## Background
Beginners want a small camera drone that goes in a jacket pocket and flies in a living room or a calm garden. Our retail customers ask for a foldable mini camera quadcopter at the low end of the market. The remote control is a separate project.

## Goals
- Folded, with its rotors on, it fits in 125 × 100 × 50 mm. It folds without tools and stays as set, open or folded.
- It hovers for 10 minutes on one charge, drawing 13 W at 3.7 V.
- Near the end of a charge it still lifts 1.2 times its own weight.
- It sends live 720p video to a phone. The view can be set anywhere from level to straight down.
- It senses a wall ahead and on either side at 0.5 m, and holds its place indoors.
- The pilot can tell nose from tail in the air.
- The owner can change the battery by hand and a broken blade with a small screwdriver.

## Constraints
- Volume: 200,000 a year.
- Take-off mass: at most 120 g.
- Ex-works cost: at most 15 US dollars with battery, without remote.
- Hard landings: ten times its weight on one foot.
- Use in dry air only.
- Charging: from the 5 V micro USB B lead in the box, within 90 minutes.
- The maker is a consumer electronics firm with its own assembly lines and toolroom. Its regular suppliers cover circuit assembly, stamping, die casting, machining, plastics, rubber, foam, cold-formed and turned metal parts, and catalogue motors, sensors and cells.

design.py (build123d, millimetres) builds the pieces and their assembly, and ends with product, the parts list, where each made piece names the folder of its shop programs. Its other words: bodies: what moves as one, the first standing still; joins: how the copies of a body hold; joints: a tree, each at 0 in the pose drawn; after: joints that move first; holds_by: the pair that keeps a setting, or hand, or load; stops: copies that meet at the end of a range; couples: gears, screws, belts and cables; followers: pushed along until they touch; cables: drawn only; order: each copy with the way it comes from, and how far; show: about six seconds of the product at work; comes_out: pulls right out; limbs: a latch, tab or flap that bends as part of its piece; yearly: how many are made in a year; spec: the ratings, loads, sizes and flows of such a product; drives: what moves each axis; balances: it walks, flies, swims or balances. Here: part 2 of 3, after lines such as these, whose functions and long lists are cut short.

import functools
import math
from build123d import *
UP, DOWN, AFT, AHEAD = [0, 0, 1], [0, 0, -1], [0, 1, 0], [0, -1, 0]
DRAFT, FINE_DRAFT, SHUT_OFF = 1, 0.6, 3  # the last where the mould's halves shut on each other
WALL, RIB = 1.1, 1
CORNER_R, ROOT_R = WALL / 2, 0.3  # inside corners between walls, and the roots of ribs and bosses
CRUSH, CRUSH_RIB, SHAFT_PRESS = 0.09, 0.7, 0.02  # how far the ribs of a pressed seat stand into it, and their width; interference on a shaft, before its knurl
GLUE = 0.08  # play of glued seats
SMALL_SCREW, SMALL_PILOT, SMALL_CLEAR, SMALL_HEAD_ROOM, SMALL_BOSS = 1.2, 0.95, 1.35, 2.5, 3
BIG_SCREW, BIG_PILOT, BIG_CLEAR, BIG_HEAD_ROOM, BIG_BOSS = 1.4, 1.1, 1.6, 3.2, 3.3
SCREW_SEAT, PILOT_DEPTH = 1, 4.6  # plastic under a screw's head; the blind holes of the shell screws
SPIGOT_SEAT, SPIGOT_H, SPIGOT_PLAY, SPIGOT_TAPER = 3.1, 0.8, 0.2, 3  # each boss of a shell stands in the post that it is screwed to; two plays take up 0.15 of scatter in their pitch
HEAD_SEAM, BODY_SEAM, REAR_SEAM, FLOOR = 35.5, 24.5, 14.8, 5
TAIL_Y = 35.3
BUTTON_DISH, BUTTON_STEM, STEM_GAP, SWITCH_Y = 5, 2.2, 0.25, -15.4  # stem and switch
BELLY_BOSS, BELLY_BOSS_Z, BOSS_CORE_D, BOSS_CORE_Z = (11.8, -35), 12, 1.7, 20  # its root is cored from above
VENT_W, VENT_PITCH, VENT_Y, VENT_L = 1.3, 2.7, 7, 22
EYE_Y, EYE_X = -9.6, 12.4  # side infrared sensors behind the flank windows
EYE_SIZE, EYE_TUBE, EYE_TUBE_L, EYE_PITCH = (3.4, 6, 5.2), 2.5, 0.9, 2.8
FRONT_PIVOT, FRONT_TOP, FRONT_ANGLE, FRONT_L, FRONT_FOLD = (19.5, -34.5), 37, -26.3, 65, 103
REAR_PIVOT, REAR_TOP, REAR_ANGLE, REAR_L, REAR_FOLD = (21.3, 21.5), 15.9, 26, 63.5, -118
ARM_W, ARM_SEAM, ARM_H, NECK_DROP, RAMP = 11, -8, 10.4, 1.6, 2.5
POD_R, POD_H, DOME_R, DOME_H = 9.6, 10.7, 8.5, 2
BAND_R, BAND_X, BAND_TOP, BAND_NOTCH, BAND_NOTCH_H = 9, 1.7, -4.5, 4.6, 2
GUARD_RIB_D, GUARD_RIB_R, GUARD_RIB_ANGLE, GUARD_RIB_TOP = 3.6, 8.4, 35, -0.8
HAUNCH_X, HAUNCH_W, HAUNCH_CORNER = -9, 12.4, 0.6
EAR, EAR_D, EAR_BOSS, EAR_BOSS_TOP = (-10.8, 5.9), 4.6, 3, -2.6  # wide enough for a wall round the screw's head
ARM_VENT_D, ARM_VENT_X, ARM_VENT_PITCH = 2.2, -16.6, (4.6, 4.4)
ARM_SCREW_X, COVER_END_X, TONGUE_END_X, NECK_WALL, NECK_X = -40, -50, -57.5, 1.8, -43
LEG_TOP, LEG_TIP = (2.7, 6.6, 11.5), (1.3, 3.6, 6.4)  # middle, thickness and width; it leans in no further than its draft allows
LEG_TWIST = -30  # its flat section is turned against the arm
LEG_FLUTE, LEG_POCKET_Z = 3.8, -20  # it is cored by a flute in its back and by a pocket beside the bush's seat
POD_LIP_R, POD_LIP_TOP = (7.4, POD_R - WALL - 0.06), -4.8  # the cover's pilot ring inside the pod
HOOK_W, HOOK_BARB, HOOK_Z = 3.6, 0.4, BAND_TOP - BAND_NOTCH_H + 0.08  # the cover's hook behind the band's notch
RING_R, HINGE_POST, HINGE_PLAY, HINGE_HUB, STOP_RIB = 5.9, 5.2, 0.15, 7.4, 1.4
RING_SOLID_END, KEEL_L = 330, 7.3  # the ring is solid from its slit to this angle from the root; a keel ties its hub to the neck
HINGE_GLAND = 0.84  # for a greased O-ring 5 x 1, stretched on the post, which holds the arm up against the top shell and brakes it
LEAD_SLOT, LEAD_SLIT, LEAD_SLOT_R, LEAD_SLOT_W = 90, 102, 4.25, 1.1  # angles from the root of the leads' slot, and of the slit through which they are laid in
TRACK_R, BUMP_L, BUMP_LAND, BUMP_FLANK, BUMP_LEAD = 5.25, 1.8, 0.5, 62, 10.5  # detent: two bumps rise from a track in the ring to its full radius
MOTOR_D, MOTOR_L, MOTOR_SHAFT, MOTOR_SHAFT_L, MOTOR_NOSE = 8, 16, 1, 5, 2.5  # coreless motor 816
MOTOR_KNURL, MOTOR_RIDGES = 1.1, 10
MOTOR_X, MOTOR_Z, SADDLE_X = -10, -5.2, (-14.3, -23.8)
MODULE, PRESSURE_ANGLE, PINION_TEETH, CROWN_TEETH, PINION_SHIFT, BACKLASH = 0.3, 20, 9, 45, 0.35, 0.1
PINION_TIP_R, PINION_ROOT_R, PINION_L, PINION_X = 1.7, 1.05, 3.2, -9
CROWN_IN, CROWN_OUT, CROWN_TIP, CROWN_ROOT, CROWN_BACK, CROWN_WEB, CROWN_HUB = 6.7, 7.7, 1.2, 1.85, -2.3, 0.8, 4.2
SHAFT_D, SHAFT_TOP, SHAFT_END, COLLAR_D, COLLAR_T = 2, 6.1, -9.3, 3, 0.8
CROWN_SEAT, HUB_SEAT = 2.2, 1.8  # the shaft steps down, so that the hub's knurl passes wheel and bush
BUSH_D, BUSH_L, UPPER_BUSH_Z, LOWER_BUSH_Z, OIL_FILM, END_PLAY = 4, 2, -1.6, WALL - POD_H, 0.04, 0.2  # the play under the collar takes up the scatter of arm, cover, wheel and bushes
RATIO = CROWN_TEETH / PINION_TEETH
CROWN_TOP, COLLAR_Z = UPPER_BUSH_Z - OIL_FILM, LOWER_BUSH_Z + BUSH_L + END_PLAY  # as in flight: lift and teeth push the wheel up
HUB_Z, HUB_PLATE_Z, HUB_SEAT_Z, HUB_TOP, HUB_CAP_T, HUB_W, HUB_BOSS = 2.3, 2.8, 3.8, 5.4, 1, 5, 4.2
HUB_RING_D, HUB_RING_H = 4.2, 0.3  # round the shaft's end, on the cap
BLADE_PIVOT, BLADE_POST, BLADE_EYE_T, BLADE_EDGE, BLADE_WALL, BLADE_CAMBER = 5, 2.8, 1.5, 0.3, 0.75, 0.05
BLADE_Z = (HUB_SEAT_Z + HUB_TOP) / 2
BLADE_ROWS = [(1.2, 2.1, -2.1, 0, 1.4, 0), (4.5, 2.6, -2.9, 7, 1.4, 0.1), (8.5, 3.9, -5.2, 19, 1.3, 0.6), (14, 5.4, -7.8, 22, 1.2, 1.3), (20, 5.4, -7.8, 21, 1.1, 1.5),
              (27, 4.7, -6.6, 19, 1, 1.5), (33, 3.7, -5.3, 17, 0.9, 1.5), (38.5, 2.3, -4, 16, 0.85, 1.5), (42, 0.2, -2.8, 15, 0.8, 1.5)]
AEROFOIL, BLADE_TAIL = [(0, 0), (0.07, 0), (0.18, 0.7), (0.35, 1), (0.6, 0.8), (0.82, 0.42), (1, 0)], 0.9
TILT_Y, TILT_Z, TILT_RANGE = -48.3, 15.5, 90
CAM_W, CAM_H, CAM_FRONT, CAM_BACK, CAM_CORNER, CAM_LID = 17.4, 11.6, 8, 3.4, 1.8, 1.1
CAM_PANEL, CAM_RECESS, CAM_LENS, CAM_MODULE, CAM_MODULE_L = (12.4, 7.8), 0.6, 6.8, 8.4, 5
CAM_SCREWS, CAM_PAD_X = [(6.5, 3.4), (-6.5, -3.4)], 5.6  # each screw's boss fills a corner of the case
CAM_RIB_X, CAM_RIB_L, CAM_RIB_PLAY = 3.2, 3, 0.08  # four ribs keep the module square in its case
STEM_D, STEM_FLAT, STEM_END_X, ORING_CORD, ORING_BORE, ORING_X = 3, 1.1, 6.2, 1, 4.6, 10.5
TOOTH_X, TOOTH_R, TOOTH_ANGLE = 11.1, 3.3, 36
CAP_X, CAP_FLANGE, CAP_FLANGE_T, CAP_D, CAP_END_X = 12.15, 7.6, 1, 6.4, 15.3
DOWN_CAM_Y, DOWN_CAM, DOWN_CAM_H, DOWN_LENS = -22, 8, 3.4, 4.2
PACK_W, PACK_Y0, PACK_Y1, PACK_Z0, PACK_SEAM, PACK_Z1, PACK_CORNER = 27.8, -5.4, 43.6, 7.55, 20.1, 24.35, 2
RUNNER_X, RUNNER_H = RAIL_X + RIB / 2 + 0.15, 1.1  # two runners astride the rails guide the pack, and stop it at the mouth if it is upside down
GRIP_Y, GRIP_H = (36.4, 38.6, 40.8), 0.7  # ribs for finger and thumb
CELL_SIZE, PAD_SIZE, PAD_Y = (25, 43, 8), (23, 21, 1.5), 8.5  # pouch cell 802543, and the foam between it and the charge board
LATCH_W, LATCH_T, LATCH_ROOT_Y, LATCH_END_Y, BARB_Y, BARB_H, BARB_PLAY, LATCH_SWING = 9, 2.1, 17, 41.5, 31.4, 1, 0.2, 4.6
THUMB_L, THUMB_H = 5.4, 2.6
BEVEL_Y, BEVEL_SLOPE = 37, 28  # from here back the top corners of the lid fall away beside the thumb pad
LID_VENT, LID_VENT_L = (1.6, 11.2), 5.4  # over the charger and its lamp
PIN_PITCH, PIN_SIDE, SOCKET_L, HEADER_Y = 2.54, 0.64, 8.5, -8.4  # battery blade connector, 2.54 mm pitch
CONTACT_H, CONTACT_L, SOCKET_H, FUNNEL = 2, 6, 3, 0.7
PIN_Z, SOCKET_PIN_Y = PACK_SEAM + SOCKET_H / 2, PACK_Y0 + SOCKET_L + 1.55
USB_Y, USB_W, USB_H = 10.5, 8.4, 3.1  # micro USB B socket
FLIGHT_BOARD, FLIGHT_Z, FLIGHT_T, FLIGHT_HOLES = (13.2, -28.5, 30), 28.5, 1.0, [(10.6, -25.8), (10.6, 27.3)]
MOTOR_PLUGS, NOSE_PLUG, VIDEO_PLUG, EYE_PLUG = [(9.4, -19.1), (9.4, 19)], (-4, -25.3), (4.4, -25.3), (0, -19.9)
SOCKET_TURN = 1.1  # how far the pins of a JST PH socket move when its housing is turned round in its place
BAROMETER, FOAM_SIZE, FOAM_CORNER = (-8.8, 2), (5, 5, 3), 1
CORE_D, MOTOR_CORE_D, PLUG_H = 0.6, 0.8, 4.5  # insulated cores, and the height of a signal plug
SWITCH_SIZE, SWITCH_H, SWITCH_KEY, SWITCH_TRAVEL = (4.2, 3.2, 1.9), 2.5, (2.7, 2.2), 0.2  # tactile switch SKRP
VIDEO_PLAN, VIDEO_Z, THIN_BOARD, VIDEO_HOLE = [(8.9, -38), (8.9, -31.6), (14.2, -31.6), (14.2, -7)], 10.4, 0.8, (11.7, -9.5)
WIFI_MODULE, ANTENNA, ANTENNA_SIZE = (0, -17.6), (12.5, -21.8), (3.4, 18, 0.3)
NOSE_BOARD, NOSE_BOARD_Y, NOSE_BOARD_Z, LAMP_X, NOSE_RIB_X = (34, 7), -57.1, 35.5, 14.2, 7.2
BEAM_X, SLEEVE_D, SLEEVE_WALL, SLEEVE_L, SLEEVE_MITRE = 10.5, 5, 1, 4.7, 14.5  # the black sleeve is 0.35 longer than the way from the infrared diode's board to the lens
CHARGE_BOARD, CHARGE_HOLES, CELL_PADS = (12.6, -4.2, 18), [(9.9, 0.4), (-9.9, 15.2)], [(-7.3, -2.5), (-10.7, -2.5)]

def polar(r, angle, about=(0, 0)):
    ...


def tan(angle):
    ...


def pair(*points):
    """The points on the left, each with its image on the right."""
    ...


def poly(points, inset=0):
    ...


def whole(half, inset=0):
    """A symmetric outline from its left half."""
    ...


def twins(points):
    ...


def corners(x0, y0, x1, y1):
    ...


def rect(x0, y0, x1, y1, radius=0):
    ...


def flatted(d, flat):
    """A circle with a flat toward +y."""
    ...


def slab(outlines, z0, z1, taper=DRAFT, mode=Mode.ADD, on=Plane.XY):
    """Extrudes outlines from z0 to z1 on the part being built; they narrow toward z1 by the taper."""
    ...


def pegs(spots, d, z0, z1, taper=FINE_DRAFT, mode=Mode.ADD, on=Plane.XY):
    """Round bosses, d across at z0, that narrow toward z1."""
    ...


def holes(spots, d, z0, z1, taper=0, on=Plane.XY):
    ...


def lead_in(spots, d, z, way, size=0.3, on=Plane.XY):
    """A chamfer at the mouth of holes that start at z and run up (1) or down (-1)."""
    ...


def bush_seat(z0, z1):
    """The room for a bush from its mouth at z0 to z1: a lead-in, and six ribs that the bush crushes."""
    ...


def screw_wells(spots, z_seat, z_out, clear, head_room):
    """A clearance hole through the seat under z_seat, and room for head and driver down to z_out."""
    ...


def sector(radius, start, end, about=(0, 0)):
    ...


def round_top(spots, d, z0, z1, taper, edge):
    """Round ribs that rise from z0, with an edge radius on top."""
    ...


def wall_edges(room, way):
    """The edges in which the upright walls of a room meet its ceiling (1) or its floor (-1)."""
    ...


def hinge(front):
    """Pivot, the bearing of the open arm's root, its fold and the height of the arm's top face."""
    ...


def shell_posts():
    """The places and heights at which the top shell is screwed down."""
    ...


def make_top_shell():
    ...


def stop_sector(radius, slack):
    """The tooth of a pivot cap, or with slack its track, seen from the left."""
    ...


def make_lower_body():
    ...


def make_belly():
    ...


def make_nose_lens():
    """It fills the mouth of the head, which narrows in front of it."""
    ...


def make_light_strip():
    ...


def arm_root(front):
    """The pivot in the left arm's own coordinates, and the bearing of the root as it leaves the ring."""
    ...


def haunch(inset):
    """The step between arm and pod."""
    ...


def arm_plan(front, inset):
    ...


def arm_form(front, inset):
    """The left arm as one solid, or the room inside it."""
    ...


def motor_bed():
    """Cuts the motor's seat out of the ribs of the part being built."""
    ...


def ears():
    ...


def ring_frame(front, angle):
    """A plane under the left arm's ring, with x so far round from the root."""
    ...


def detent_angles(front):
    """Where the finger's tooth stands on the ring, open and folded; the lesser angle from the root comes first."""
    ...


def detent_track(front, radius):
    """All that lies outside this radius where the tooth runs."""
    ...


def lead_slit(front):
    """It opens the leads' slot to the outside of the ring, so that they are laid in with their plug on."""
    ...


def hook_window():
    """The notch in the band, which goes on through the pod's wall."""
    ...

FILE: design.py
@functools.cache
def left_arm(front):
    (pivot, bearing), half, (first, last) = arm_root(front), ARM_W / 2, detent_angles(front)
    bump = [(RING_R - rise, s * (BUMP_LAND / 2 + rise / tan(BUMP_FLANK))) for rise, s in ((0, 1), (1.3, 1), (1.3, -1), (0, -1))]
    with BuildPart() as neck:  # the walls are thicker where the arm bears on its stops
        slab(rect(-85, -25, NECK_X, 25), ARM_SEAM - 0.5, 0, 0)
        slab(arm_plan(front, NECK_WALL), ARM_SEAM - 0.5, 0, mode=Mode.SUBTRACT)
        holes([pivot], 2 * (RING_R - WALL), ARM_SEAM - 0.5, 0, DRAFT)
    with BuildPart() as inside:
        slab([rect(x - RIB / 2, -half, x + RIB / 2, half) for x in SADDLE_X], MOTOR_Z - 0.8, 0, -FINE_DRAFT)
        motor_bed()
        slab(rect(MOTOR_X - MOTOR_L, CRUSH - MOTOR_D / 2, MOTOR_X, MOTOR_D / 2 - CRUSH), MOTOR_Z, ARM_SEAM, 0, Mode.SUBTRACT)
        slab([rect(x, -half - 1, x + WALL, half + 1) for x in (MOTOR_X + 0.05, MOTOR_X - MOTOR_L - WALL - 0.05)], MOTOR_Z + 2.2, 0, 0)  # end stops of the can
        pegs([(0, 0)], BUSH_D + 2 * WALL, UPPER_BUSH_Z + 0.2, DOME_H, -FINE_DRAFT)
        pegs([(ARM_SCREW_X, 0)], SMALL_BOSS, ARM_SEAM, 0, -FINE_DRAFT)
        pegs([pivot], HINGE_HUB, ARM_SEAM, 0, -FINE_DRAFT)
        slab(sector(RING_R - 0.3, LEAD_SLIT + 4, RING_SOLID_END), 0, -ARM_SEAM, -FINE_DRAFT, on=ring_frame(front, 0))
        slab(rect(0, -RIB / 2, KEEL_L, RIB / 2), 0, -ARM_SEAM, -FINE_DRAFT, on=ring_frame(front, 0))
    with BuildPart() as room:
        add(arm_form(front, WALL))
        add(neck.part, mode=Mode.SUBTRACT)
        fillet([edge for edge in wall_edges(room, 1) if edge.center().X < HAUNCH_X], CORNER_R)
        add(inside.part, mode=Mode.SUBTRACT)
    with BuildPart() as arm:
        add(arm_form(front, 0))
        pegs([(BAND_X, 0)], 2 * BAND_R, ARM_SEAM, BAND_TOP, DRAFT)
        round_top([polar(GUARD_RIB_R, s * GUARD_RIB_ANGLE) for s in (1, -1)], GUARD_RIB_D, ARM_SEAM, GUARD_RIB_TOP, DRAFT, 0.3)
        round_top(ears(), EAR_BOSS, ARM_SEAM, EAR_BOSS_TOP, FINE_DRAFT, 0.4)
        add([room.part, hook_window(), detent_track(front, TRACK_R)], mode=Mode.SUBTRACT)
        for angle in (first + BUMP_LEAD, last - BUMP_LEAD):
            slab(poly(bump), 0, BUMP_L, FINE_DRAFT, on=ring_frame(front, angle))
        holes([(ARM_VENT_X + k * ARM_VENT_PITCH[0], s * ARM_VENT_PITCH[1] / 2) for k in (-1, 0, 1) for s in (1, -1)], ARM_VENT_D, 0.5, -WALL - 0.05)
        add(bush_seat(UPPER_BUSH_Z + 0.2, UPPER_BUSH_Z + BUSH_L), mode=Mode.SUBTRACT)
        holes([(0, 0)], SHAFT_D + 0.5, 0, DOME_H + 1)
        holes([*ears(), (ARM_SCREW_X, 0)], SMALL_PILOT, ARM_SEAM, ARM_SEAM + 3.8)
        holes([pivot], HINGE_POST + HINGE_PLAY, ARM_SEAM, 0, FINE_DRAFT)
        with BuildSketch() as slot:  # the motor leads leave through the top of the ring
            with Locations(polar(LEAD_SLOT_R, bearing + LEAD_SLOT, pivot)):
                SlotOverall(2.6, LEAD_SLOT_W, rotation=bearing + LEAD_SLOT + 90)
        slab(slot.sketch, -NECK_DROP - WALL - CORNER_R - 0.1, 0, 0, Mode.SUBTRACT)
        add(lead_slit(front), mode=Mode.SUBTRACT)
    return arm.part


def mirrored(part, about=Plane.XZ):
    with BuildPart() as image:
        add(part)
        mirror(about=about, mode=Mode.REPLACE)
    return image.part


def make_front_left_arm():
    return left_arm(True)


def make_front_right_arm():
    return mirrored(left_arm(True))


def make_rear_left_arm():
    return left_arm(False)


def make_rear_right_arm():
    return mirrored(left_arm(False))


def leg_form(inset):
    """The left front leg as one solid, or the room inside it, which runs on up into the pod."""
    with BuildPart() as form:
        for z in (-POD_H + 4 * inset, LEG_POCKET_Z if inset else -FRONT_TOP):
            x, thick, wide = (top + (tip - top) * (-z - POD_H) / (FRONT_TOP - POD_H) for top, tip in zip(LEG_TOP, LEG_TIP))
            with BuildSketch(Plane.XY.offset(z)), Locations((x, 0)):
                RectangleRounded(thick - 2 * inset, wide - 2 * inset, 0.45 * thick - inset, rotation=LEG_TWIST)
        loft(ruled=True)
        if not inset:
            fillet(form.edges().group_by(Axis.Z)[0], 0.7)
    return form.part


def leg_flute():
    """It is open at the foot, so that the mould draws it downward."""
    x, thick, _ = LEG_TIP
    foot = Plane((x, 0, 0), x_dir=(*polar(1, LEG_TWIST), 0), z_dir=tuple(UP))
    with BuildPart() as flute:
        slab(rect(-thick - 1, -LEG_FLUTE / 2, thick / 2 - WALL - 0.2, LEG_FLUTE / 2, 1.4), -FRONT_TOP - 0.1, -POD_H, FINE_DRAFT, on=foot)
    return flute.part


@functools.cache
def cover_form(leg, inset):
    """An arm's cover as one solid, or the room inside it."""
    top, half = ARM_SEAM + bool(inset) * 0.5, ARM_W / 2 - inset
    with BuildPart() as form:
        slab(rect(COVER_END_X + 1.5 * inset, -half, 0, half), top, inset - ARM_H)
        slab(poly([(COVER_END_X - 1, ARM_SEAM + 1.2 * inset), (COVER_END_X + 3.8, 1.2 * inset - ARM_H - 0.5), (COVER_END_X - 1, -ARM_H - 1)]), -8, 8, 0, Mode.SUBTRACT, Plane.XZ)
        slab(haunch(inset), top, inset - ARM_H)
        pegs([(0, 0)], 2 * (POD_R - inset), top, inset - POD_H, DRAFT)
        pegs([(BAND_X, 0)], 2 * (BAND_R - inset), top, inset - POD_H, DRAFT)
        if leg:
            add(leg_form(inset))
    return form.part


def pod_part(profile, y0, y1, taper=FINE_DRAFT):
    """A profile turned about the rotor's axis; what lies between y0 and y1 is kept."""
    with BuildPart() as ring:
        with BuildSketch(Plane.XZ):
            add(poly(profile))
        revolve()
        slab(rect(-15, y0, 15, y1), -POD_H - 1, 0, taper, Mode.INTERSECT)
    return ring.part


def hook_slot():
    """The mould reaches the underside of the hook's barb through this."""
    inner, outer, lean = POD_LIP_R[1], POD_R - 0.05, (HOOK_Z + POD_H + 1) * tan(SHUT_OFF)
    slot = pod_part([(inner - 0.05, -POD_H - 1), (outer + lean, -POD_H - 1), (outer, HOOK_Z), (inner, HOOK_Z)], -HOOK_W / 2 - lean, HOOK_W / 2 + lean, SHUT_OFF)
    return slot.solids().sort_by(Axis.X)[-1]


@functools.cache
def arm_cover(leg):
    half, (inner, outer), clear = ARM_W / 2, POD_LIP_R, HOOK_W / 2 + WALL
    # The pilot ring lines the lower bush up with the upper one, and with the hook it carries the leg's moment into the pod
    lip = [(inner, -POD_H + 0.5), (POD_R + 0.7, -POD_H + 0.5), (POD_R + 0.7, ARM_SEAM), (outer, ARM_SEAM), (outer - 0.05, POD_LIP_TOP - 0.5), (outer - 0.35, POD_LIP_TOP), (inner + 0.06, POD_LIP_TOP)]
    lips = [pod_part(lip, clear, 15), pod_part(lip, -15, -clear)]
    hook = [(inner, -POD_H + 0.5), (outer, -POD_H + 0.5), (outer, HOOK_Z), (outer + HOOK_BARB, HOOK_Z), (outer + HOOK_BARB, HOOK_Z + 0.5), (outer - 0.2, BAND_TOP - 0.2), (inner + 0.06, BAND_TOP - 0.2)]
    with BuildPart() as inside:
        slab([rect(x - RIB / 2, -half, x + RIB / 2, half) for x in SADDLE_X], ARM_SEAM, -ARM_H, 0)
        motor_bed()
        pegs([*ears(), (ARM_SCREW_X, 0)], EAR_D + 0.1, ARM_SEAM, -POD_H, 0)
        pegs([(0, 0)], BUSH_D + 2 * WALL, ARM_SEAM, -POD_H, 0)
        if leg:  # the seat's wall runs on down the leg, so that it stays whole
            pegs([(0, 0)], BUSH_D + 2 * WALL, -POD_H, -FRONT_TOP, -FINE_DRAFT)
            slab(rect(-10, -10, 10, 1), LOWER_BUSH_Z, -FRONT_TOP, -FINE_DRAFT, on=Plane((0, 0, 0), x_dir=(*polar(1, LEG_TWIST), 0), z_dir=tuple(UP)))
        add(bush_seat(ARM_SEAM, LOWER_BUSH_Z), mode=Mode.SUBTRACT)
        add(lips)
    with BuildPart() as room:
        add(cover_form(leg, WALL))
        add(inside.part, mode=Mode.SUBTRACT)
    with BuildPart() as cover:
        add(cover_form(leg, 0))
        pegs(ears(), EAR_D, ARM_SEAM, -ARM_H - 0.15, DRAFT)
        add(room.part, mode=Mode.SUBTRACT)
        add([*[part.split(Plane.XY.offset(ARM_SEAM)) for part in lips], pod_part(hook, -HOOK_W / 2, HOOK_W / 2).solids().sort_by(Axis.X)[-1]])
        add([hook_slot(), leg_flute()] if leg else hook_slot(), mode=Mode.SUBTRACT)
        tongue = half - NECK_WALL - 0.15  # it closes the root and locates the cover
        slab(rect(TONGUE_END_X, -tongue, COVER_END_X + 1.4, tongue), ARM_SEAM, ARM_SEAM + RIB, 0)
        screw_wells([*ears(), (ARM_SCREW_X, 0)], ARM_SEAM, -POD_H, SMALL_CLEAR, SMALL_HEAD_ROOM)
    return cover.part


def make_front_left_cover():
    return arm_cover(True)


def make_front_right_cover():
    return mirrored(arm_cover(True))


def make_rear_arm_cover():
    return arm_cover(False)


# ---------------------------------------------------------------- drive
def pinion_half_tooth(r):
    """Half the angle, in radians, that a pinion tooth fills at radius r, and the pressure angle there."""
    alpha = math.radians(PRESSURE_ANGLE)
    there = math.acos(min(1, MODULE * PINION_TEETH / 2 * math.cos(alpha) / r))
    return (math.pi / 2 + 2 * PINION_SHIFT * math.tan(alpha)) / PINION_TEETH + math.tan(alpha) - alpha - math.tan(there) + there, there


def make_pinion():
    base = MODULE * PINION_TEETH / 2 * math.cos(math.radians(PRESSURE_ANGLE))
    radii = [base + (PINION_TIP_R - base) * k / 2 for k in range(3)]
    with BuildPart() as pinion:
        with BuildSketch():
            Circle(PINION_ROOT_R)
            with BuildSketch(mode=Mode.PRIVATE) as tooth:
                with BuildLine():
                    flanks = [[polar(r, s * math.degrees(pinion_half_tooth(r)[0] - BACKLASH / 4 / r)) for r in radii] for s in (1, -1)]
                    for flank in flanks:
                        ThreePointArc(*flank)
                    Line(flanks[0][-1], flanks[1][-1])
                    Polyline(flanks[0][0], (0, 0), flanks[1][0])
                make_face()
            with PolarLocations(0, PINION_TEETH):
                add(tooth.sketch)
            Circle((MOTOR_SHAFT - SHAFT_PRESS) / 2, mode=Mode.SUBTRACT)
        extrude(amount=PINION_L)
    return pinion.part


def crown_tooth_section(r):
    """At each radius a crown tooth is the rack that rolls on the pinion there."""
    rolling = r / RATIO
    half, alpha = pinion_half_tooth(rolling)
    width = lambda h: math.pi * r / CROWN_TEETH - rolling * half - BACKLASH / 4 + (h - rolling) * math.tan(alpha)
    return Plane.YZ.offset(r).from_local_coords(whole([(width(h), MOTOR_Z + h) for h in (CROWN_TIP, CROWN_ROOT + 0.03)]))


def make_crown_wheel():
    root = MOTOR_Z + CROWN_ROOT
    with BuildPart() as tooth:
        loft([crown_tooth_section(r) for r in (CROWN_IN, CROWN_OUT)], ruled=True)
    with BuildPart() as wheel:
        pegs([(0, 0)], 2 * CROWN_OUT + 0.4, CROWN_BACK, root, 0)
        holes([(0, 0)], 2 * CROWN_IN - 0.4, root, CROWN_BACK - CROWN_WEB)
        pegs([(0, 0)], CROWN_HUB, CROWN_BACK, COLLAR_Z + COLLAR_T)
        pegs([(0, 0)], CROWN_HUB - 0.2, CROWN_BACK, CROWN_TOP, 0)  # thrust face
        holes([polar(4.3, 60 * k) for k in range(6)], 2.6, CROWN_TOP, root)
        with PolarLocations(0, CROWN_TEETH):
            add(tooth.part)
        holes([(0, 0)], CROWN_SEAT - SHAFT_PRESS, CROWN_TOP, COLLAR_Z)
        lead_in([(0, 0)], CROWN_SEAT - SHAFT_PRESS, COLLAR_Z + COLLAR_T, 1, 0.2)
    return wheel.part


def shaft_profile(stock=0):
    """From the lower end up, with so much stock on the two journals."""
    journal, wheel, hub, top = SHAFT_D / 2 + stock, CROWN_SEAT / 2, HUB_SEAT / 2, COLLAR_Z + COLLAR_T
    return [(0, SHAFT_END), (journal - 0.2 - stock, SHAFT_END), (journal, SHAFT_END + 0.2 + stock), (journal, COLLAR_Z), (COLLAR_D / 2, COLLAR_Z), (COLLAR_D / 2, top), (wheel, top),
            (wheel, CROWN_BACK - 0.2), (journal, CROWN_BACK - 0.2), (journal, HUB_Z), (hub, HUB_Z), (hub, SHAFT_TOP - 0.3), (hub - 0.3, SHAFT_TOP), (0, SHAFT_TOP)]


def make_rotor_shaft():
    """Knurled under the crown wheel and under the hub."""
    with BuildPart() as shaft:
        with BuildSketch(Plane.XZ):
            add(poly(shaft_profile()))
        revolve()
    return shaft.part


def make_bush():
    with BuildPart() as bush:
        pegs([(0, 0)], BUSH_D, 0, BUSH_L, 0)
        holes([(0, 0)], SHAFT_D + 0.04, 0, BUSH_L)
        chamfer(bush.edges().filter_by(GeomType.CIRCLE), 0.15)
    return bush.part


def make_motor_can():
    with BuildPart() as can:
        pegs([(0, 0)], MOTOR_D, 0, -MOTOR_L, 0)
        fillet(can.edges().group_by(Axis.Z)[-1], 0.4)
        pegs([(0, 0)], MOTOR_NOSE, 0, 0.5, 0)
        holes([(0, 0)], MOTOR_D - 1, -MOTOR_L, 0.4 - MOTOR_L)  # the brush cap lies inside the rim
        holes([(0, 0)], MOTOR_SHAFT + 0.06, 0.5, 2 - MOTOR_L)
    return can.part


def make_motor_shaft():
    with BuildPart() as shaft:
        pegs([(0, 0)], MOTOR_SHAFT, MOTOR_SHAFT_L, 3 - MOTOR_L, 0)
        chamfer(shaft.edges().group_by(Axis.Z)[-1], 0.1)
        knurl = [polar(MOTOR_SHAFT - MOTOR_KNURL / 2 if k % 2 else MOTOR_KNURL / 2, 180 * k / MOTOR_RIDGES) for k in range(2 * MOTOR_RIDGES)]
        slab(poly(knurl), PINION_X - MOTOR_X + 0.3, PINION_X - MOTOR_X + PINION_L - 0.3, 0)
    return shaft.part


# ---------------------------------------------------------------- rotor
def hub_plate(length):
    with BuildSketch() as plate:
        SlotOverall(length, HUB_W)
    return plate.sketch


def make_hub():
    posts = pair((BLADE_PIVOT, 0))
    with BuildPart() as hub:
        slab(hub_plate(2 * BLADE_PIVOT + HUB_W), HUB_PLATE_Z, HUB_SEAT_Z, 0)
        slab(hub_plate(2 * BLADE_PIVOT), HUB_PLATE_Z, HUB_Z, 10)
        pegs([(0, 0)], HUB_BOSS, HUB_SEAT_Z, HUB_TOP, 0)
        pegs(posts, BLADE_POST, HUB_Z, HUB_TOP, 0)
        holes(posts, SMALL_PILOT, HUB_Z, HUB_TOP)
        holes([(0, 0)], HUB_SEAT - SHAFT_PRESS, HUB_Z, HUB_TOP)
    return hub.part


def make_hub_cap():
    with BuildPart() as cap:
        slab(hub_plate(2 * BLADE_PIVOT + HUB_W), HUB_TOP, HUB_TOP + HUB_CAP_T, 0)
        fillet(cap.edges().group_by(Axis.Z)[-1], 0.3)
        pegs([(0, 0)], HUB_RING_D, HUB_TOP + HUB_CAP_T, HUB_TOP + HUB_CAP_T + HUB_RING_H, 30)
        holes(pair((BLADE_PIVOT, 0)), SMALL_CLEAR, HUB_TOP, HUB_TOP + HUB_CAP_T)
        holes([(0, 0)], HUB_SEAT + 0.2, HUB_TOP, HUB_TOP + HUB_CAP_T + HUB_RING_H)
    return cap.part


def camber_line(row):
    """The middle line of a blade section, from the leading edge back."""
    x, lead, trail, pitch, _, rise = row
    chord = lead - trail
    camber, places = BLADE_CAMBER * chord * min(1, pitch / 10), [*[lead - share * (chord - BLADE_TAIL) for share, _ in AEROFOIL], trail]
    return [Vector(x, y, y * tan(pitch) + rise + camber * (4 * (lead - y) * (y - trail) / chord ** 2 - 0.5)) for y in places]


@functools.cache
def make_blade_a():
    """It turns anticlockwise, seen from above. Its origin is the middle of its eye."""
    with BuildPart() as blade:
        sections, stations = [], [*[share ** 0.7 for share, _ in AEROFOIL], 1.08]
        for row in BLADE_ROWS:
            thick = [BLADE_EDGE, *[BLADE_WALL + full * (row[4] - BLADE_WALL) for _, full in AEROFOIL[1:]], BLADE_EDGE]
            upper, lower = (Edge.make_spline([p + Vector(0, 0, way * t / 2) for p, t in zip(camber_line(row), thick)], parameters=stations) for way in (1, -1))
            sections.append(Face(Wire([upper, Edge.make_line(upper @ 1, lower @ 1), lower, Edge.make_line(lower @ 0, upper @ 0)])))
        loft(sections)
        pegs([(0, 0)], HUB_W, -BLADE_EYE_T / 2, BLADE_EYE_T / 2, 0)
        holes([(0, 0)], BLADE_POST + 0.2, -BLADE_EYE_T, BLADE_EYE_T)
    return blade.part


def make_blade_b():
    return mirrored(make_blade_a())


# ---------------------------------------------------------------- camera; its pieces are drawn on Plane.XZ, whose normal looks ahead
def camera_outline(inset):
    return rect(inset - CAM_W / 2, inset - CAM_H / 2, CAM_W / 2 - inset, CAM_H / 2 - inset, CAM_CORNER - inset)


def stem_socket(side):
    """The keyed hole in which a pivot cap's stem is glued."""
    with BuildPart() as socket:
        slab(flatted(STEM_D + GLUE, STEM_FLAT + GLUE / 2), side * (CAM_PAD_X - 0.3), side * 30, 0, on=Plane.YZ)
    return socket.part


def make_camera_case():
    front, seat = Plane.XZ, CAM_FRONT - CAM_RECESS - WALL
    with BuildPart() as room:
        slab(camera_outline(WALL), -CAM_BACK, seat, FINE_DRAFT, on=front)
        slab(twins(corners(CAM_PAD_X, -2.4, CAM_W / 2, 2.4)), -CAM_BACK + 1, CAM_FRONT, -FINE_DRAFT, Mode.SUBTRACT, front)
        pegs(CAM_SCREWS, SMALL_BOSS, -CAM_BACK, CAM_FRONT, -FINE_DRAFT, Mode.SUBTRACT, front)
        ribs = [face for s in (1, -1) for face in twins(corners(CAM_RIB_X - RIB / 2, s * (CAM_MODULE / 2 + CAM_RIB_PLAY), CAM_RIB_X + RIB / 2, s * CAM_H / 2))]
        slab(ribs, seat - CAM_RIB_L, seat, -FINE_DRAFT, Mode.SUBTRACT, front)
        slab(ribs, seat - CAM_RIB_L, seat - CAM_RIB_L - 0.45, 45, Mode.SUBTRACT, front)  # lead-in
    with BuildPart() as case:
        slab(camera_outline(0), -CAM_BACK, CAM_FRONT, FINE_DRAFT, on=front)
        fillet(case.faces().sort_by(Axis.Y)[0].edges(), 0.4)
        add(room.part, mode=Mode.SUBTRACT)
        slab(rect(-CAM_PANEL[0] / 2, -CAM_PANEL[1] / 2, CAM_PANEL[0] / 2, CAM_PANEL[1] / 2, 1.2), CAM_FRONT, CAM_FRONT - CAM_RECESS, 20, Mode.SUBTRACT, front)
        holes([(0, 0)], CAM_LENS + 0.1, seat - 0.5, CAM_FRONT, on=front)
        holes(CAM_SCREWS, SMALL_PILOT, -CAM_BACK, -CAM_BACK + 3.7, on=front)
        for side in (1, -1):
            add(stem_socket(side), mode=Mode.SUBTRACT)
    return case.part


def make_camera_back():
    front, module_back = Plane.XZ, CAM_FRONT - CAM_RECESS - WALL - CAM_MODULE_L
    with BuildPart() as back:
        slab(camera_outline(0), -CAM_BACK, -CAM_BACK - CAM_LID, 10, on=front)
        slab([rect(-3.5, z - RIB / 2, 3.5, z + RIB / 2) for z in (-2.6, 2.6)], module_back - 0.03, -CAM_BACK, -FINE_DRAFT, on=front)  # these hold the module forward
        slab([rect(-3, s * (CAM_H / 2 - WALL - 0.1), 3, s * (CAM_H / 2 - WALL - 0.1 - RIB)) for s in (1, -1)], -CAM_BACK, -CAM_BACK + 1, 0, on=front)
        slab(rect(-6.5, -0.6, 6.5, 0.6), -CAM_BACK + 0.1, -CAM_BACK - 2, 0, Mode.SUBTRACT, front)  # passes the 12.5 wide end of the flat cable
        holes(CAM_SCREWS, SMALL_CLEAR, -CAM_BACK, -CAM_BACK - 2, on=front)
    return back.part


def make_pivot_cap():
    """Its axis is x; the tooth and the flat look up."""
    side = Plane.YZ
    with BuildPart() as cap:
        pegs([(0, 0)], CAP_D, CAP_X + CAP_FLANGE_T, CAP_END_X, DRAFT, on=side)
        fillet(cap.faces().sort_by(Axis.X)[-1].edges(), 0.4)
        pegs([(0, 0)], CAP_FLANGE, CAP_X, CAP_X + CAP_FLANGE_T, DRAFT, on=side)
        pegs([(0, 0)], ORING_BORE - 0.2, CAP_X, TOOTH_X, 0, on=side)  # stem, collar and tooth
        slab(stop_sector(TOOTH_R, 0), CAP_X, TOOTH_X, 0, on=side)
        pegs([(0, 0)], STEM_D, TOOTH_X, CAM_W / 2, 0, on=side)
        slab(flatted(STEM_D, STEM_FLAT), CAM_W / 2, STEM_END_X + 0.3, 0, on=side)
        slab(flatted(STEM_D, STEM_FLAT), STEM_END_X + 0.3, STEM_END_X, 40, on=side)
    return cap.part


def make_o_ring(bore):
    with BuildPart() as ring:
        Torus((bore + ORING_CORD) / 2, ORING_CORD / 2)
    return ring.part


def make_camera_module():
    seat = CAM_FRONT - CAM_RECESS - WALL
    with BuildPart() as module:
        slab(rect(-CAM_MODULE / 2, -CAM_MODULE / 2, CAM_MODULE / 2, CAM_MODULE / 2, 0.5), seat, seat - CAM_MODULE_L, 0, on=Plane.XZ)
        pegs([(0, 0)], CAM_LENS, seat, CAM_FRONT - CAM_RECESS, 0, on=Plane.XZ)
        holes([(0, 0)], CAM_LENS - 1.2, CAM_FRONT - CAM_RECESS, seat + 0.3, 55, Plane.XZ)
        with Locations((0, -seat + 1.4, 0)):
            Sphere(2.2)
    return module.part


def make_downward_camera():
    with BuildPart() as module:
        slab(rect(-DOWN_CAM / 2, -DOWN_CAM / 2, DOWN_CAM / 2, DOWN_CAM / 2), 0, DOWN_CAM_H, 0)
        pegs([(0, 0)], DOWN_LENS, 0, -0.9, 0)
        holes([(0, 0)], DOWN_LENS - 1.2, -0.9, -0.4, 50)
    return module.part


def make_side_sensor():
    """A pulsed infrared diode and a 38 kHz receiver, each in a tube of one black housing; it looks along +x."""
    deep, wide, high = EYE_SIZE
    with BuildPart() as sensor:
        slab(rect(0, -wide / 2, deep, wide / 2), -high / 2, high / 2, 0)
        pegs(pair((EYE_PITCH / 2, 0)), EYE_TUBE, deep, deep + EYE_TUBE_L, 0, on=Plane.YZ)
        holes(pair((EYE_PITCH / 2, 0)), EYE_TUBE - 0.8, deep + EYE_TUBE_L, 1.5, on=Plane.YZ)
    return sensor.part


def make_diode_sleeve():
    """It shuts the forward infrared diode in from its board to the lens, so that the receiver sees only the echo."""
    with BuildPart() as sleeve:
        pegs([(0, 0)], SLEEVE_D, 0, 2 * SLEEVE_L, 0)
        holes([(0, 0)], SLEEVE_D - 2 * SLEEVE_WALL, 0, 2 * SLEEVE_L)
        split(bisect_by=Plane((0, 0, SLEEVE_L), z_dir=(tan(SLEEVE_MITRE), 0, 1)), keep=Keep.BOTTOM)
    return sleeve.part


# ---------------------------------------------------------------- battery
def pack_outline(inset):
    return rect(inset - PACK_W / 2, PACK_Y0 + inset, PACK_W / 2 - inset, PACK_Y1 - inset, PACK_CORNER - inset)

def grip_ribs(z):
    """Adds the ribs on the pack's sides, from its seam to z."""
    inner, outer = PACK_W / 2 - 0.5, PACK_W / 2 + GRIP_H
    slab([face for y in GRIP_Y for face in twins([(inner, y - 0.5), (outer, y - 0.5), (outer, y + 0.4), (inner, y + 0.8)])], PACK_SEAM, z, FINE_DRAFT)


def make_battery_tray():
    with BuildPart() as room:
        slab(pack_outline(WALL), PACK_SEAM, PACK_Z0 + WALL, FINE_DRAFT)
        fillet(wall_edges(room, -1), CORNER_R)
    with BuildPart() as tray:
        slab(pack_outline(0), PACK_SEAM, PACK_Z0, FINE_DRAFT)
        fillet(tray.edges().group_by(Axis.Z)[0], 0.8)
        grip_ribs(PACK_Z0 + 1.5)
        start = PACK_Y0 + 1.4
        slab(twins([(RUNNER_X + 0.5, start), (RUNNER_X + WALL, start), (RUNNER_X + WALL, TAIL_Y), (RUNNER_X, TAIL_Y), (RUNNER_X, start + 2)]), PACK_Z0, PACK_Z0 - RUNNER_H)
        add(room.part, mode=Mode.SUBTRACT)
    return tray.part


def lid_windows(mode):
    """For the power socket in front and the charging socket at the side; they widen toward the rim."""
    windows = [rect(-2 * PIN_PITCH - 0.15, PACK_Y0 - 1, 2 * PIN_PITCH + 0.15, PACK_Y0 + 2), rect(PACK_W / 2 - 2, USB_Y - USB_W / 2, PACK_W / 2 + 1, USB_Y + USB_W / 2)]
    slab(windows, PACK_SEAM + USB_H, PACK_SEAM, -SHUT_OFF, mode)


def thumb_pad(inset):
    return rect(inset - LATCH_W / 2, LATCH_END_Y - THUMB_L + inset, LATCH_W / 2 - inset, LATCH_END_Y - inset)


def lid_bevels(inset):
    """Cuts the two rear corners of the part being built."""
    for side in (1, -1):
        bevel = Plane((side * PACK_W / 2, BEVEL_Y, PACK_Z1), z_dir=(side * tan(BEVEL_SLOPE), tan(BEVEL_SLOPE), 1))
        split(bisect_by=bevel.offset(-inset), keep=Keep.BOTTOM)


def make_battery_lid():
    ceiling, half, inner, end = PACK_Z1 - WALL, LATCH_W / 2, PACK_W / 2 - WALL, PACK_Y1 - WALL
    with BuildPart() as room:
        slab(pack_outline(WALL), PACK_SEAM, ceiling, FINE_DRAFT)
        lid_bevels(WALL)
    with BuildPart() as lid:
        slab(pack_outline(0), PACK_SEAM, PACK_Z1, FINE_DRAFT)
        fillet(lid.edges().group_by(Axis.Z)[-1], 0.5)
        grip_ribs(PACK_Z1 - 0.6)
        add(room.part, mode=Mode.SUBTRACT)
        lid_windows(Mode.SUBTRACT)
        for gap, z0, z1 in ((0.08, PACK_SEAM - 1.2, PACK_SEAM), (-0.2, PACK_SEAM, ceiling + 0.1)):  # tabs that locate it in the tray
            slab([*twins(corners(inner - 1.1, 22, inner - gap, 34)), *twins(corners(6.5, end - 1.1, 11, end - gap))], z0, z1, -FINE_DRAFT)
        lid_bevels(0)
        slab(rect(-inner - 0.3, LATCH_ROOT_Y - 2.2, inner + 0.3, LATCH_ROOT_Y), ceiling + 0.1, PACK_Z1 - LATCH_T, 0)  # carries the latch's root
        pegs(CHARGE_HOLES, SMALL_BOSS, PACK_SEAM, ceiling + 0.1, -FINE_DRAFT)
        holes(CHARGE_HOLES, SMALL_PILOT, PACK_SEAM, ceiling + 0.1)
        with BuildSketch() as vents:
            with Locations(LID_VENT), GridLocations(VENT_PITCH, 0, 4, 1):
                SlotOverall(LID_VENT_L, VENT_W, rotation=90)
        slab(vents.sketch, ceiling - 0.1, PACK_Z1 + 1, 0, Mode.SUBTRACT)
        # the latch: a tongue with a barb and a thumb pad
        slab(whole([(half + 1, LATCH_END_Y + 1), (half + 1, LATCH_ROOT_Y), (half, LATCH_ROOT_Y), (half, LATCH_END_Y)]), ceiling - 0.1, PACK_Z1 + 1, 0, Mode.SUBTRACT)
        slab(rect(-half, LATCH_ROOT_Y - 1, half, LATCH_END_Y), ceiling, PACK_Z1 - LATCH_T, 0)
        slab(poly([(BARB_Y - 3, PACK_Z1), (BARB_Y, PACK_Z1), (BARB_Y, PACK_Z1 + BARB_H), (BARB_Y - 0.6, PACK_Z1 + BARB_H)]), 1 - half, half - 1, 0, on=Plane.YZ)
        slab(thumb_pad(0), PACK_Z1, PACK_Z1 + THUMB_H, 3)
        slab(thumb_pad(WALL + 0.2), PACK_Z1 - LATCH_T, PACK_Z1 + THUMB_H - WALL - 0.2, DRAFT, Mode.SUBTRACT)
    return lid.part


def make_cell():
    wide, long, high = CELL_SIZE
    with BuildPart() as cell:
        slab(rect(-wide / 2, -long / 2, wide / 2, long / 2), 0, high, 0)
        fillet(cell.edges().filter_by(Axis.Y), 0.3 * high)
        fillet(cell.faces().sort_by(Axis.Y)[-1].edges(), 0.8)
    return cell.part


def pin_places():
    return [(k - 1.5) * PIN_PITCH for k in range(4)]


def make_battery_socket():
    """Angled, with its mouth on y = 0 and the board's top on z = 0."""
    with BuildPart() as socket:
        slab(rect(-2 * PIN_PITCH, 0, 2 * PIN_PITCH, SOCKET_L), 0, SOCKET_H, 0)
        slot = whole([(PIN_SIDE / 2 + FUNNEL, 0), (PIN_SIDE / 2, 2 * FUNNEL), (PIN_SIDE / 2, CONTACT_L + 1)])
        slab([Pos(x, 0) * slot for x in pin_places()], 0, SOCKET_H, 0, Mode.SUBTRACT)
        for x in pin_places():
            slab(poly([(SOCKET_L, 1.1), (SOCKET_L, 1.4), (SOCKET_L + 1.7, 1.4), (SOCKET_L + 1.7, -1.3), (SOCKET_L + 1.4, -1.3), (SOCKET_L + 1.4, 1.1)]), x - 0.3, x + 0.3, 0, on=Plane.YZ)
    return socket.part


def make_battery_header():
    """Four blades, angled, with long legs; the flight board's underside is z = 0."""
    low, h, bar = PIN_Z - FLIGHT_Z, PIN_SIDE / 2, PACK_Y0 - HEADER_Y - 0.1
    tip = bar + CONTACT_L
    with BuildPart() as header:
        for x in pin_places():
            slab(poly([(-h, 2), (-h, low - CONTACT_H / 2), (tip - 0.6, low - CONTACT_H / 2), (tip, low), (tip - 0.6, low + CONTACT_H / 2), (h, low + CONTACT_H / 2), (h, 2)]), x - h, x + h, 0, on=Plane.YZ)
        slab(rect(-2 * PIN_PITCH, -PIN_PITCH / 2, 2 * PIN_PITCH, PIN_PITCH / 2), 0, -2.5, 0)
        slab(rect(-2 * PIN_PITCH, bar - 2.5, 2 * PIN_PITCH, bar), low - SOCKET_H / 2, low + SOCKET_H / 2, 0)
    return header.part


# ---------------------------------------------------------------- boards and small parts
def bare_board(outline, thickness, screw_holes, d, pin_holes=()):
    with BuildPart() as board:
        slab(outline, 0, thickness, 0)
        if screw_holes:
            holes(screw_holes, d, 0, thickness)
        if pin_holes:
            holes(pin_holes, 1, 0, thickness)
    return board.part


def make_flight_board():
    half, y0, y1 = FLIGHT_BOARD
    return bare_board(rect(-half, y0, half, y1, 2), FLIGHT_T, pair(*FLIGHT_HOLES), BIG_CLEAR, [(x, HEADER_Y) for x in pin_places()])


def make_video_board():
    outline = whole(VIDEO_PLAN)
    return bare_board(outline.fillet_2d(1, outline.vertices()), THIN_BOARD, pair(VIDEO_HOLE), BIG_CLEAR)


def make_nose_board():
    return bare_board(rect(-NOSE_BOARD[0] / 2, -NOSE_BOARD[1] / 2, NOSE_BOARD[0] / 2, NOSE_BOARD[1] / 2, 1.5), THIN_BOARD, [], 0)


def make_charge_board():
    half, y0, y1 = CHARGE_BOARD
    return bare_board(rect(-half, y0, half, y1, 1.5), THIN_BOARD, CHARGE_HOLES, SMALL_CLEAR, [(x, SOCKET_PIN_Y) for x in pin_places()])


def foam_block(size):
    with BuildPart() as foam:
        slab(rect(-size[0] / 2, -size[1] / 2, size[0] / 2, size[1] / 2, FOAM_CORNER), 0, size[2], 0)
    return foam.part


def make_barometer_foam():
    return foam_block(FOAM_SIZE)


def make_cell_pad():
    return foam_block(PAD_SIZE)


def make_antenna():
    wide, long, thick = ANTENNA_SIZE
    with BuildPart() as antenna:
        slab(rect(-wide / 2, -long / 2, wide / 2, long / 2, 0.5), 0, thick, 0)
    return antenna.part


def make_switch_body():
    long, wide, high = SWITCH_SIZE
    with BuildPart() as body:
        slab(rect(-long / 2, -wide / 2, long / 2, wide / 2), 0, high, 0)
        slab([face for y in (-1.075, 1.075) for face in twins(corners(long / 2, y - 0.27, long / 2 + 0.2, y + 0.27))], 0, 0.5, 0)
        slab(key_outline(0.1), high, high - 0.9, 0, Mode.SUBTRACT)
    return body.part


def key_outline(play):
    with BuildSketch() as outline:
        SlotOverall(SWITCH_KEY[0] + play, SWITCH_KEY[1] + play)
    return outline.sketch


def make_switch_key():
    with BuildPart() as key:
        slab(key_outline(0), SWITCH_SIZE[2] - 0.6, SWITCH_H, 0)
        chamfer(key.edges().group_by(Axis.Z)[-1], 0.15)
    return key.part


def make_screw(d, length):
    """Pan-head tapping screw with a cross recess."""
    head, high = 0.95 * d, 0.83 * d
    with BuildPart() as screw:
        with BuildSketch(Plane.XZ):
            add(poly([(0, -length), (0.1 * d, -length), (d / 2, 0.8 * d - length), (d / 2, 0), (head, 0), (head, 0.57 * high), (0.67 * head, high), (0, high)]))
        revolve()
        slab([rect(-0.5 * d, -0.1 * d, 0.5 * d, 0.1 * d), rect(-0.1 * d, -0.5 * d, 0.1 * d, 0.5 * d)], high, 0.35 * high, 0, Mode.SUBTRACT)
    return screw.part


# ---------------------------------------------------------------- places
CORNERS = {"front left": (True, 1), "front right": (True, -1), "rear left": (False, 1), "rear right": (False, -1)}
ROTOR_ANGLE = {"front left": 0, "front right": 25, "rear left": 5, "rear right": 18}
ROTOR_SPIN = {"front left": -1, "front right": 1, "rear left": 1, "rear right": -1}  # 1: anticlockwise from above
FLIP = Rot(180, 0, 0)
CAMERA = Pos(0, TILT_Y, TILT_Z)
FLIGHT_TOP, VIDEO_TOP, CHARGE_Z = FLIGHT_Z + FLIGHT_T, VIDEO_Z + THIN_BOARD, PACK_SEAM - THIN_BOARD
CELL_Y, CELL_Z = PACK_Y1 - WALL - 0.7 - CELL_SIZE[1] / 2, PACK_Z0 + WALL + 0.05


def arm_place(corner):
    front, side = CORNERS[corner]
    (x, y), _, _, top = hinge(front)
    angle, root = FRONT_ANGLE if front else REAR_ANGLE, arm_root(front)[0]
    return Pos(side * x, y, top) * Rot(0, 0, 90 - side * (90 - angle)) * Pos(-root[0], -side * root[1], 0)


def motor_place(corner):
    return arm_place(corner) * Pos(MOTOR_X, 0, MOTOR_Z) * Rot(0, 90, 0)


def rotor_place(corner):
    return Pos(arm_place(corner).position) * Rot(0, 0, ROTOR_ANGLE[corner])


def blade_places(corner):
    return [rotor_place(corner) * Rot(0, 0, turn) * Pos(BLADE_PIVOT, 0, BLADE_Z) for turn in (0, 180)]


def motor_socket(front, side):
    """The middle of a motor socket's two pins. All four have plus on pin 1, toward the board's end, so two are turned round."""
    x, y = MOTOR_PLUGS[not front]
    return x + SOCKET_TURN * (front != (side > 0)), y


def spot(place, *point):
    return [round(v, 3) for v in (place * Pos(*point)).position]


def heading(place, *way):
    return [round(v, 4) for v in (place * Pos(*way)).position - place.position]


if __name__ == "__main__":
    can, motor_shaft, pinion, crown, shaft, bush = make_motor_can(), make_motor_shaft(), make_pinion(), make_crown_wheel(), make_rotor_shaft(), make_bush()
    rear_cover, hub, hub_cap, blade_a, blade_b = make_rear_arm_cover(), make_hub(), make_hub_cap(), make_blade_a(), make_blade_b()
    pivot_cap, o_ring, hinge_ring, sensor = make_pivot_cap(), make_o_ring(STEM_D), make_o_ring(HINGE_POST), make_side_sensor()
    cover_screw, short_screw, shell_screw, board_screw = make_screw(SMALL_SCREW, 4), make_screw(SMALL_SCREW, 3.5), make_screw(BIG_SCREW, 5), make_screw(BIG_SCREW, 4)
    shell_screws = [(*p, z) for spots, z in (*shell_posts(), (pair(BELLY_BOSS), BELLY_BOSS_Z)) for p in spots]
    assembly = Compound(children=[
        make_lower_body(),  # Lower body-1
        make_top_shell(),  # Top shell-1
        make_belly(),  # Belly-1
        make_nose_lens(),  # Nose lens-1
        make_light_strip(),  # Light strip-1
        arm_place("front left") * make_front_left_arm(),  # Front left arm-1
        arm_place("front right") * make_front_right_arm(),  # Front right arm-1
        arm_place("rear left") * make_rear_left_arm(),  # Rear left arm-1
        arm_place("rear right") * make_rear_right_arm(),  # Rear right arm-1
        arm_place("front left") * make_front_left_cover(),  # Front left cover-1
        arm_place("front right") * make_front_right_cover(),  # Front right cover-1
        *[arm_place(c) * rear_cover for c in ("rear left", "rear right")],  # Rear arm cover
        *[Pos(*p, top + ARM_SEAM - HINGE_GLAND / 2) * hinge_ring for pivot, _, _, top in map(hinge, (True, False)) for p in pair(pivot)],  # Hinge ring
        *[motor_place(c) * can for c in CORNERS],  # Motor can
        *[motor_place(c) * motor_shaft for c in CORNERS],  # Motor shaft
        *[motor_place(c) * Location((0, 0, PINION_X - MOTOR_X), 180) * pinion for c in CORNERS],  # Pinion
        *[arm_place(c) * crown for c in CORNERS],  # Crown wheel
        *[arm_place(c) * shaft for c in CORNERS],  # Rotor shaft
        *[arm_place(c) * Pos(0, 0, z) * bush for z in (UPPER_BUSH_Z, LOWER_BUSH_Z) for c in CORNERS],  # Bush
        *[rotor_place(c) * hub for c in CORNERS],  # Hub
        *[rotor_place(c) * hub_cap for c in CORNERS],  # Hub cap
        *[place * blade_a for c in CORNERS if ROTOR_SPIN[c] > 0 for place in blade_places(c)],  # Blade A
        *[place * blade_b for c in CORNERS if ROTOR_SPIN[c] < 0 for place in blade_places(c)],  # Blade B
        CAMERA * make_camera_case(),  # Camera case-1
        CAMERA * make_camera_back(),  # Camera back-1
        CAMERA * make_camera_module(),  # Camera module-1
        *[CAMERA * Rot(0, 0, turn) * pivot_cap for turn in (0, 180)],  # Pivot cap
        *[CAMERA * Location((side * ORING_X, 0, 0), (0, 90, 0)) * o_ring for side in (1, -1)],  # Friction ring
        Pos(0, DOWN_CAM_Y, FLOOR + WALL) * make_downward_camera(),  # Downward camera-1
        *[Location((side * EYE_X, EYE_Y, BODY_SEAM - EYE_SIZE[2] / 2), 90 - side * 90) * sensor for side in (1, -1)],  # Side sensor
        Pos(0, 0, FLIGHT_Z) * make_flight_board(),  # Flight board-1
        Pos(0, HEADER_Y, FLIGHT_Z) * make_battery_header(),  # Battery header-1
        Pos(0, SWITCH_Y, FLIGHT_TOP) * make_switch_body(),  # Switch body-1
        Pos(0, SWITCH_Y, FLIGHT_TOP) * make_switch_key(),  # Switch key-1
        Pos(*BAROMETER, FLIGHT_TOP) * make_barometer_foam(),  # Barometer foam-1
        Pos(0, 0, VIDEO_Z) * make_video_board(),  # Video board-1
        Pos(*ANTENNA, FLOOR + WALL) * make_antenna(),  # Antenna-1
        Location((0, NOSE_BOARD_Y, NOSE_BOARD_Z), (90, 0, 0)) * make_nose_board(),  # Nose board-1
        Location((BEAM_X, NOSE_BOARD_Y - THIN_BOARD, NOSE_BOARD_Z), (90, 0, 0)) * make_diode_sleeve(),  # Diode sleeve-1
        make_battery_tray(),  # Battery tray-1
        make_battery_lid(),  # Battery lid-1
        Pos(0, CELL_Y, CELL_Z) * make_cell(),  # Cell-1
        Pos(0, PAD_Y, CELL_Z + CELL_SIZE[2]) * make_cell_pad(),  # Cell pad-1
        Pos(0, 0, CHARGE_Z) * make_charge_board(),  # Charge board-1
        Pos(0, PACK_Y0, PACK_SEAM) * make_battery_socket(),  # Battery socket-1
        *[arm_place(c) * Pos(*p, ARM_SEAM - SCREW_SEAT) * FLIP * cover_screw for c in CORNERS for p in (*ears(), (ARM_SCREW_X, 0))],  # Cover screw
        *[CAMERA * Location((x, CAM_BACK + CAM_LID, z), (-90, 0, 0)) * cover_screw for x, z in CAM_SCREWS],  # Cover screw
        *[rotor_place(c) * Pos(*p, HUB_TOP + HUB_CAP_T) * short_screw for c in CORNERS for p in pair((BLADE_PIVOT, 0))],  # Short screw
        *[Pos(*p, CHARGE_Z) * FLIP * short_screw for p in CHARGE_HOLES],  # Short screw
        *[Pos(x, y, z - SPIGOT_H - SCREW_SEAT) * FLIP * shell_screw for x, y, z in shell_screws],  # Shell screw
        *[Pos(*p, z) * board_screw for spots, z in ((pair(*FLIGHT_HOLES), FLIGHT_TOP), (pair(VIDEO_HOLE), VIDEO_TOP)) for p in spots],  # Board screw
    ])


# ---------------------------------------------------------------- the product
def copies(name, *numbers):
    return [f"{name}-{n}" for n in numbers]


def made(name, material, finish):
    return {name: {"folder": name.lower().replace(" ", "_"), "material": material, "finish": finish}}


def lead(d, finish, *points):
    return {"d": d, "finish": finish, "through": [[body, list(at), list(way)] for body, at, way in points]}


def ribbon(colours, pitches, *points):
    """The cores of one lead side by side. They fan out to the pins of the plugs at its ends, whose pitches are given."""
    cores = []
    for k, colour in enumerate(colours):
        steps = [pitches[0], *[(CORE_D, 0, 0)] * (len(points) - 2), pitches[1]]
        aside = [Vector(step) * (k - (len(colours) - 1) / 2) for step in steps]
        cores.append(lead(CORE_D, f"{colour} plastic", *[("body", [round(v, 2) for v in Vector(at) + shift], way) for (at, way), shift in zip(points, aside)]))
    return cores


def motor_leads(corner):
    """From the brush cap along the arm, out through the top of the ring and over to a socket of the flight board."""
    (front, side), arm, place = CORNERS[corner], f"{corner} arm", arm_place(corner)
    (pivot, bearing), top = arm_root(front), hinge(front)[3]
    root = place * Pos(pivot[0], side * pivot[1], 0) * Rot(0, 0, side * bearing)
    plug_x, plug_y = motor_socket(front, side)
    inside = lambda frame, x, y, z, way: (arm, spot(frame, x, side * y, z), heading(frame, way[0], side * way[1], way[2]))
    outside = lambda x, y, z, way: ("body", (side * x, y, z), (side * way[0], way[1], way[2]))
    leads = []
    outward = -1 if front else 1  # the plus lead goes to the socket's outer pin
    # Seen on their shafts' ends, motor and rotor turn the same way. The clockwise motor has red and blue leads, the anticlockwise one white and black.
    for k, colour in zip((outward, -outward), ("red", "blue") if ROTOR_SPIN[corner] < 0 else ("white", "black")):
        z = MOTOR_Z - 0.7 + 0.45 * k
        points = [inside(place, MOTOR_X - MOTOR_L + 0.4, 0, MOTOR_Z + 1.2 * k, (-1, 0, 0)), inside(place, ARM_SCREW_X, 2.8, z, (-1, 0, 0))]
        if not front:
            points.append(inside(place, 5 - REAR_L, 2.8, z, (-1, 0, 0)))
        points.append(inside(root, *polar(LEAD_SLOT_R, LEAD_SLOT - 40), z, (*polar(1, LEAD_SLOT + 50), 0)))
        points.append(inside(root, *polar(LEAD_SLOT_R, LEAD_SLOT - 6 * k), -NECK_DROP - WALL, UP))
        if front:
            points += [outside(19.4 + 0.3 * k, -28.6 + 0.5 * k, top + 1.2 + 0.45 * k, (-0.8, 0.6, 0)), outside(plug_x + 2.6, plug_y + k - 2, 39, (-0.7, 0.7, 0))]
        else:
            points += [outside(17, 24.4 + 0.5 * k, 19.5, UP), outside(15.6, 22.6 + 0.5 * k, BODY_SEAM, (-0.2, -0.2, 1)), outside(15, 21.5 + k, 35, UP), outside(plug_x + 2.5, (21.5 + plug_y) / 2 + k, 37.8, (-0.9, -0.4, 0))]
        leads.append(lead(MOTOR_CORE_D, f"{colour} plastic", *points, outside(plug_x, plug_y + k, 35.2, DOWN), outside(plug_x, plug_y + k, FLIGHT_TOP, DOWN)))
    return leads


FOUR_CORES, FIVE_CORES, ACROSS, ALONG = ("red", "black", "yellow", "white"), ("red", "black", "black", "yellow", "white"), (1, 0, 0), (0, 1, 0)
GREY, BLACK, BLUE = "#c4c5c6 plastic", "#1b1b1d plastic", "#1e9bff clear plastic"
GREY_PIECES = ("Lower body", "Top shell", "Belly", "Front left arm", "Front right arm", "Rear left arm", "Rear right arm", "Front left cover", "Front right cover",
               "Rear arm cover", "Camera case", "Camera back", "Pivot cap", "Battery tray", "Battery lid")
MOTOR = "coreless motor 8 x 16, knurled shaft 1, 3.7 V, 65000 rpm, 1.6 A, with leads and PH plug"
SWITCH = "tactile switch SKRPABE010, 4.2 x 3.2 x 2.5, surface mount, 1.6 N"
bodies, joins, joints, stops, couples, drives, limbs, followers, arm_groups, folded = {"body": []}, [], [], [], [], [], [], [], [], {}
BLADE_SWING = (-117, 118.5)  # of blade A, until its root meets the hub's boss
ROTOR_PARK, BLADE_FOLD = {True: 90, False: 100}, (90, -95)  # folded: the hub's angle to its arm, and the swing of each blade
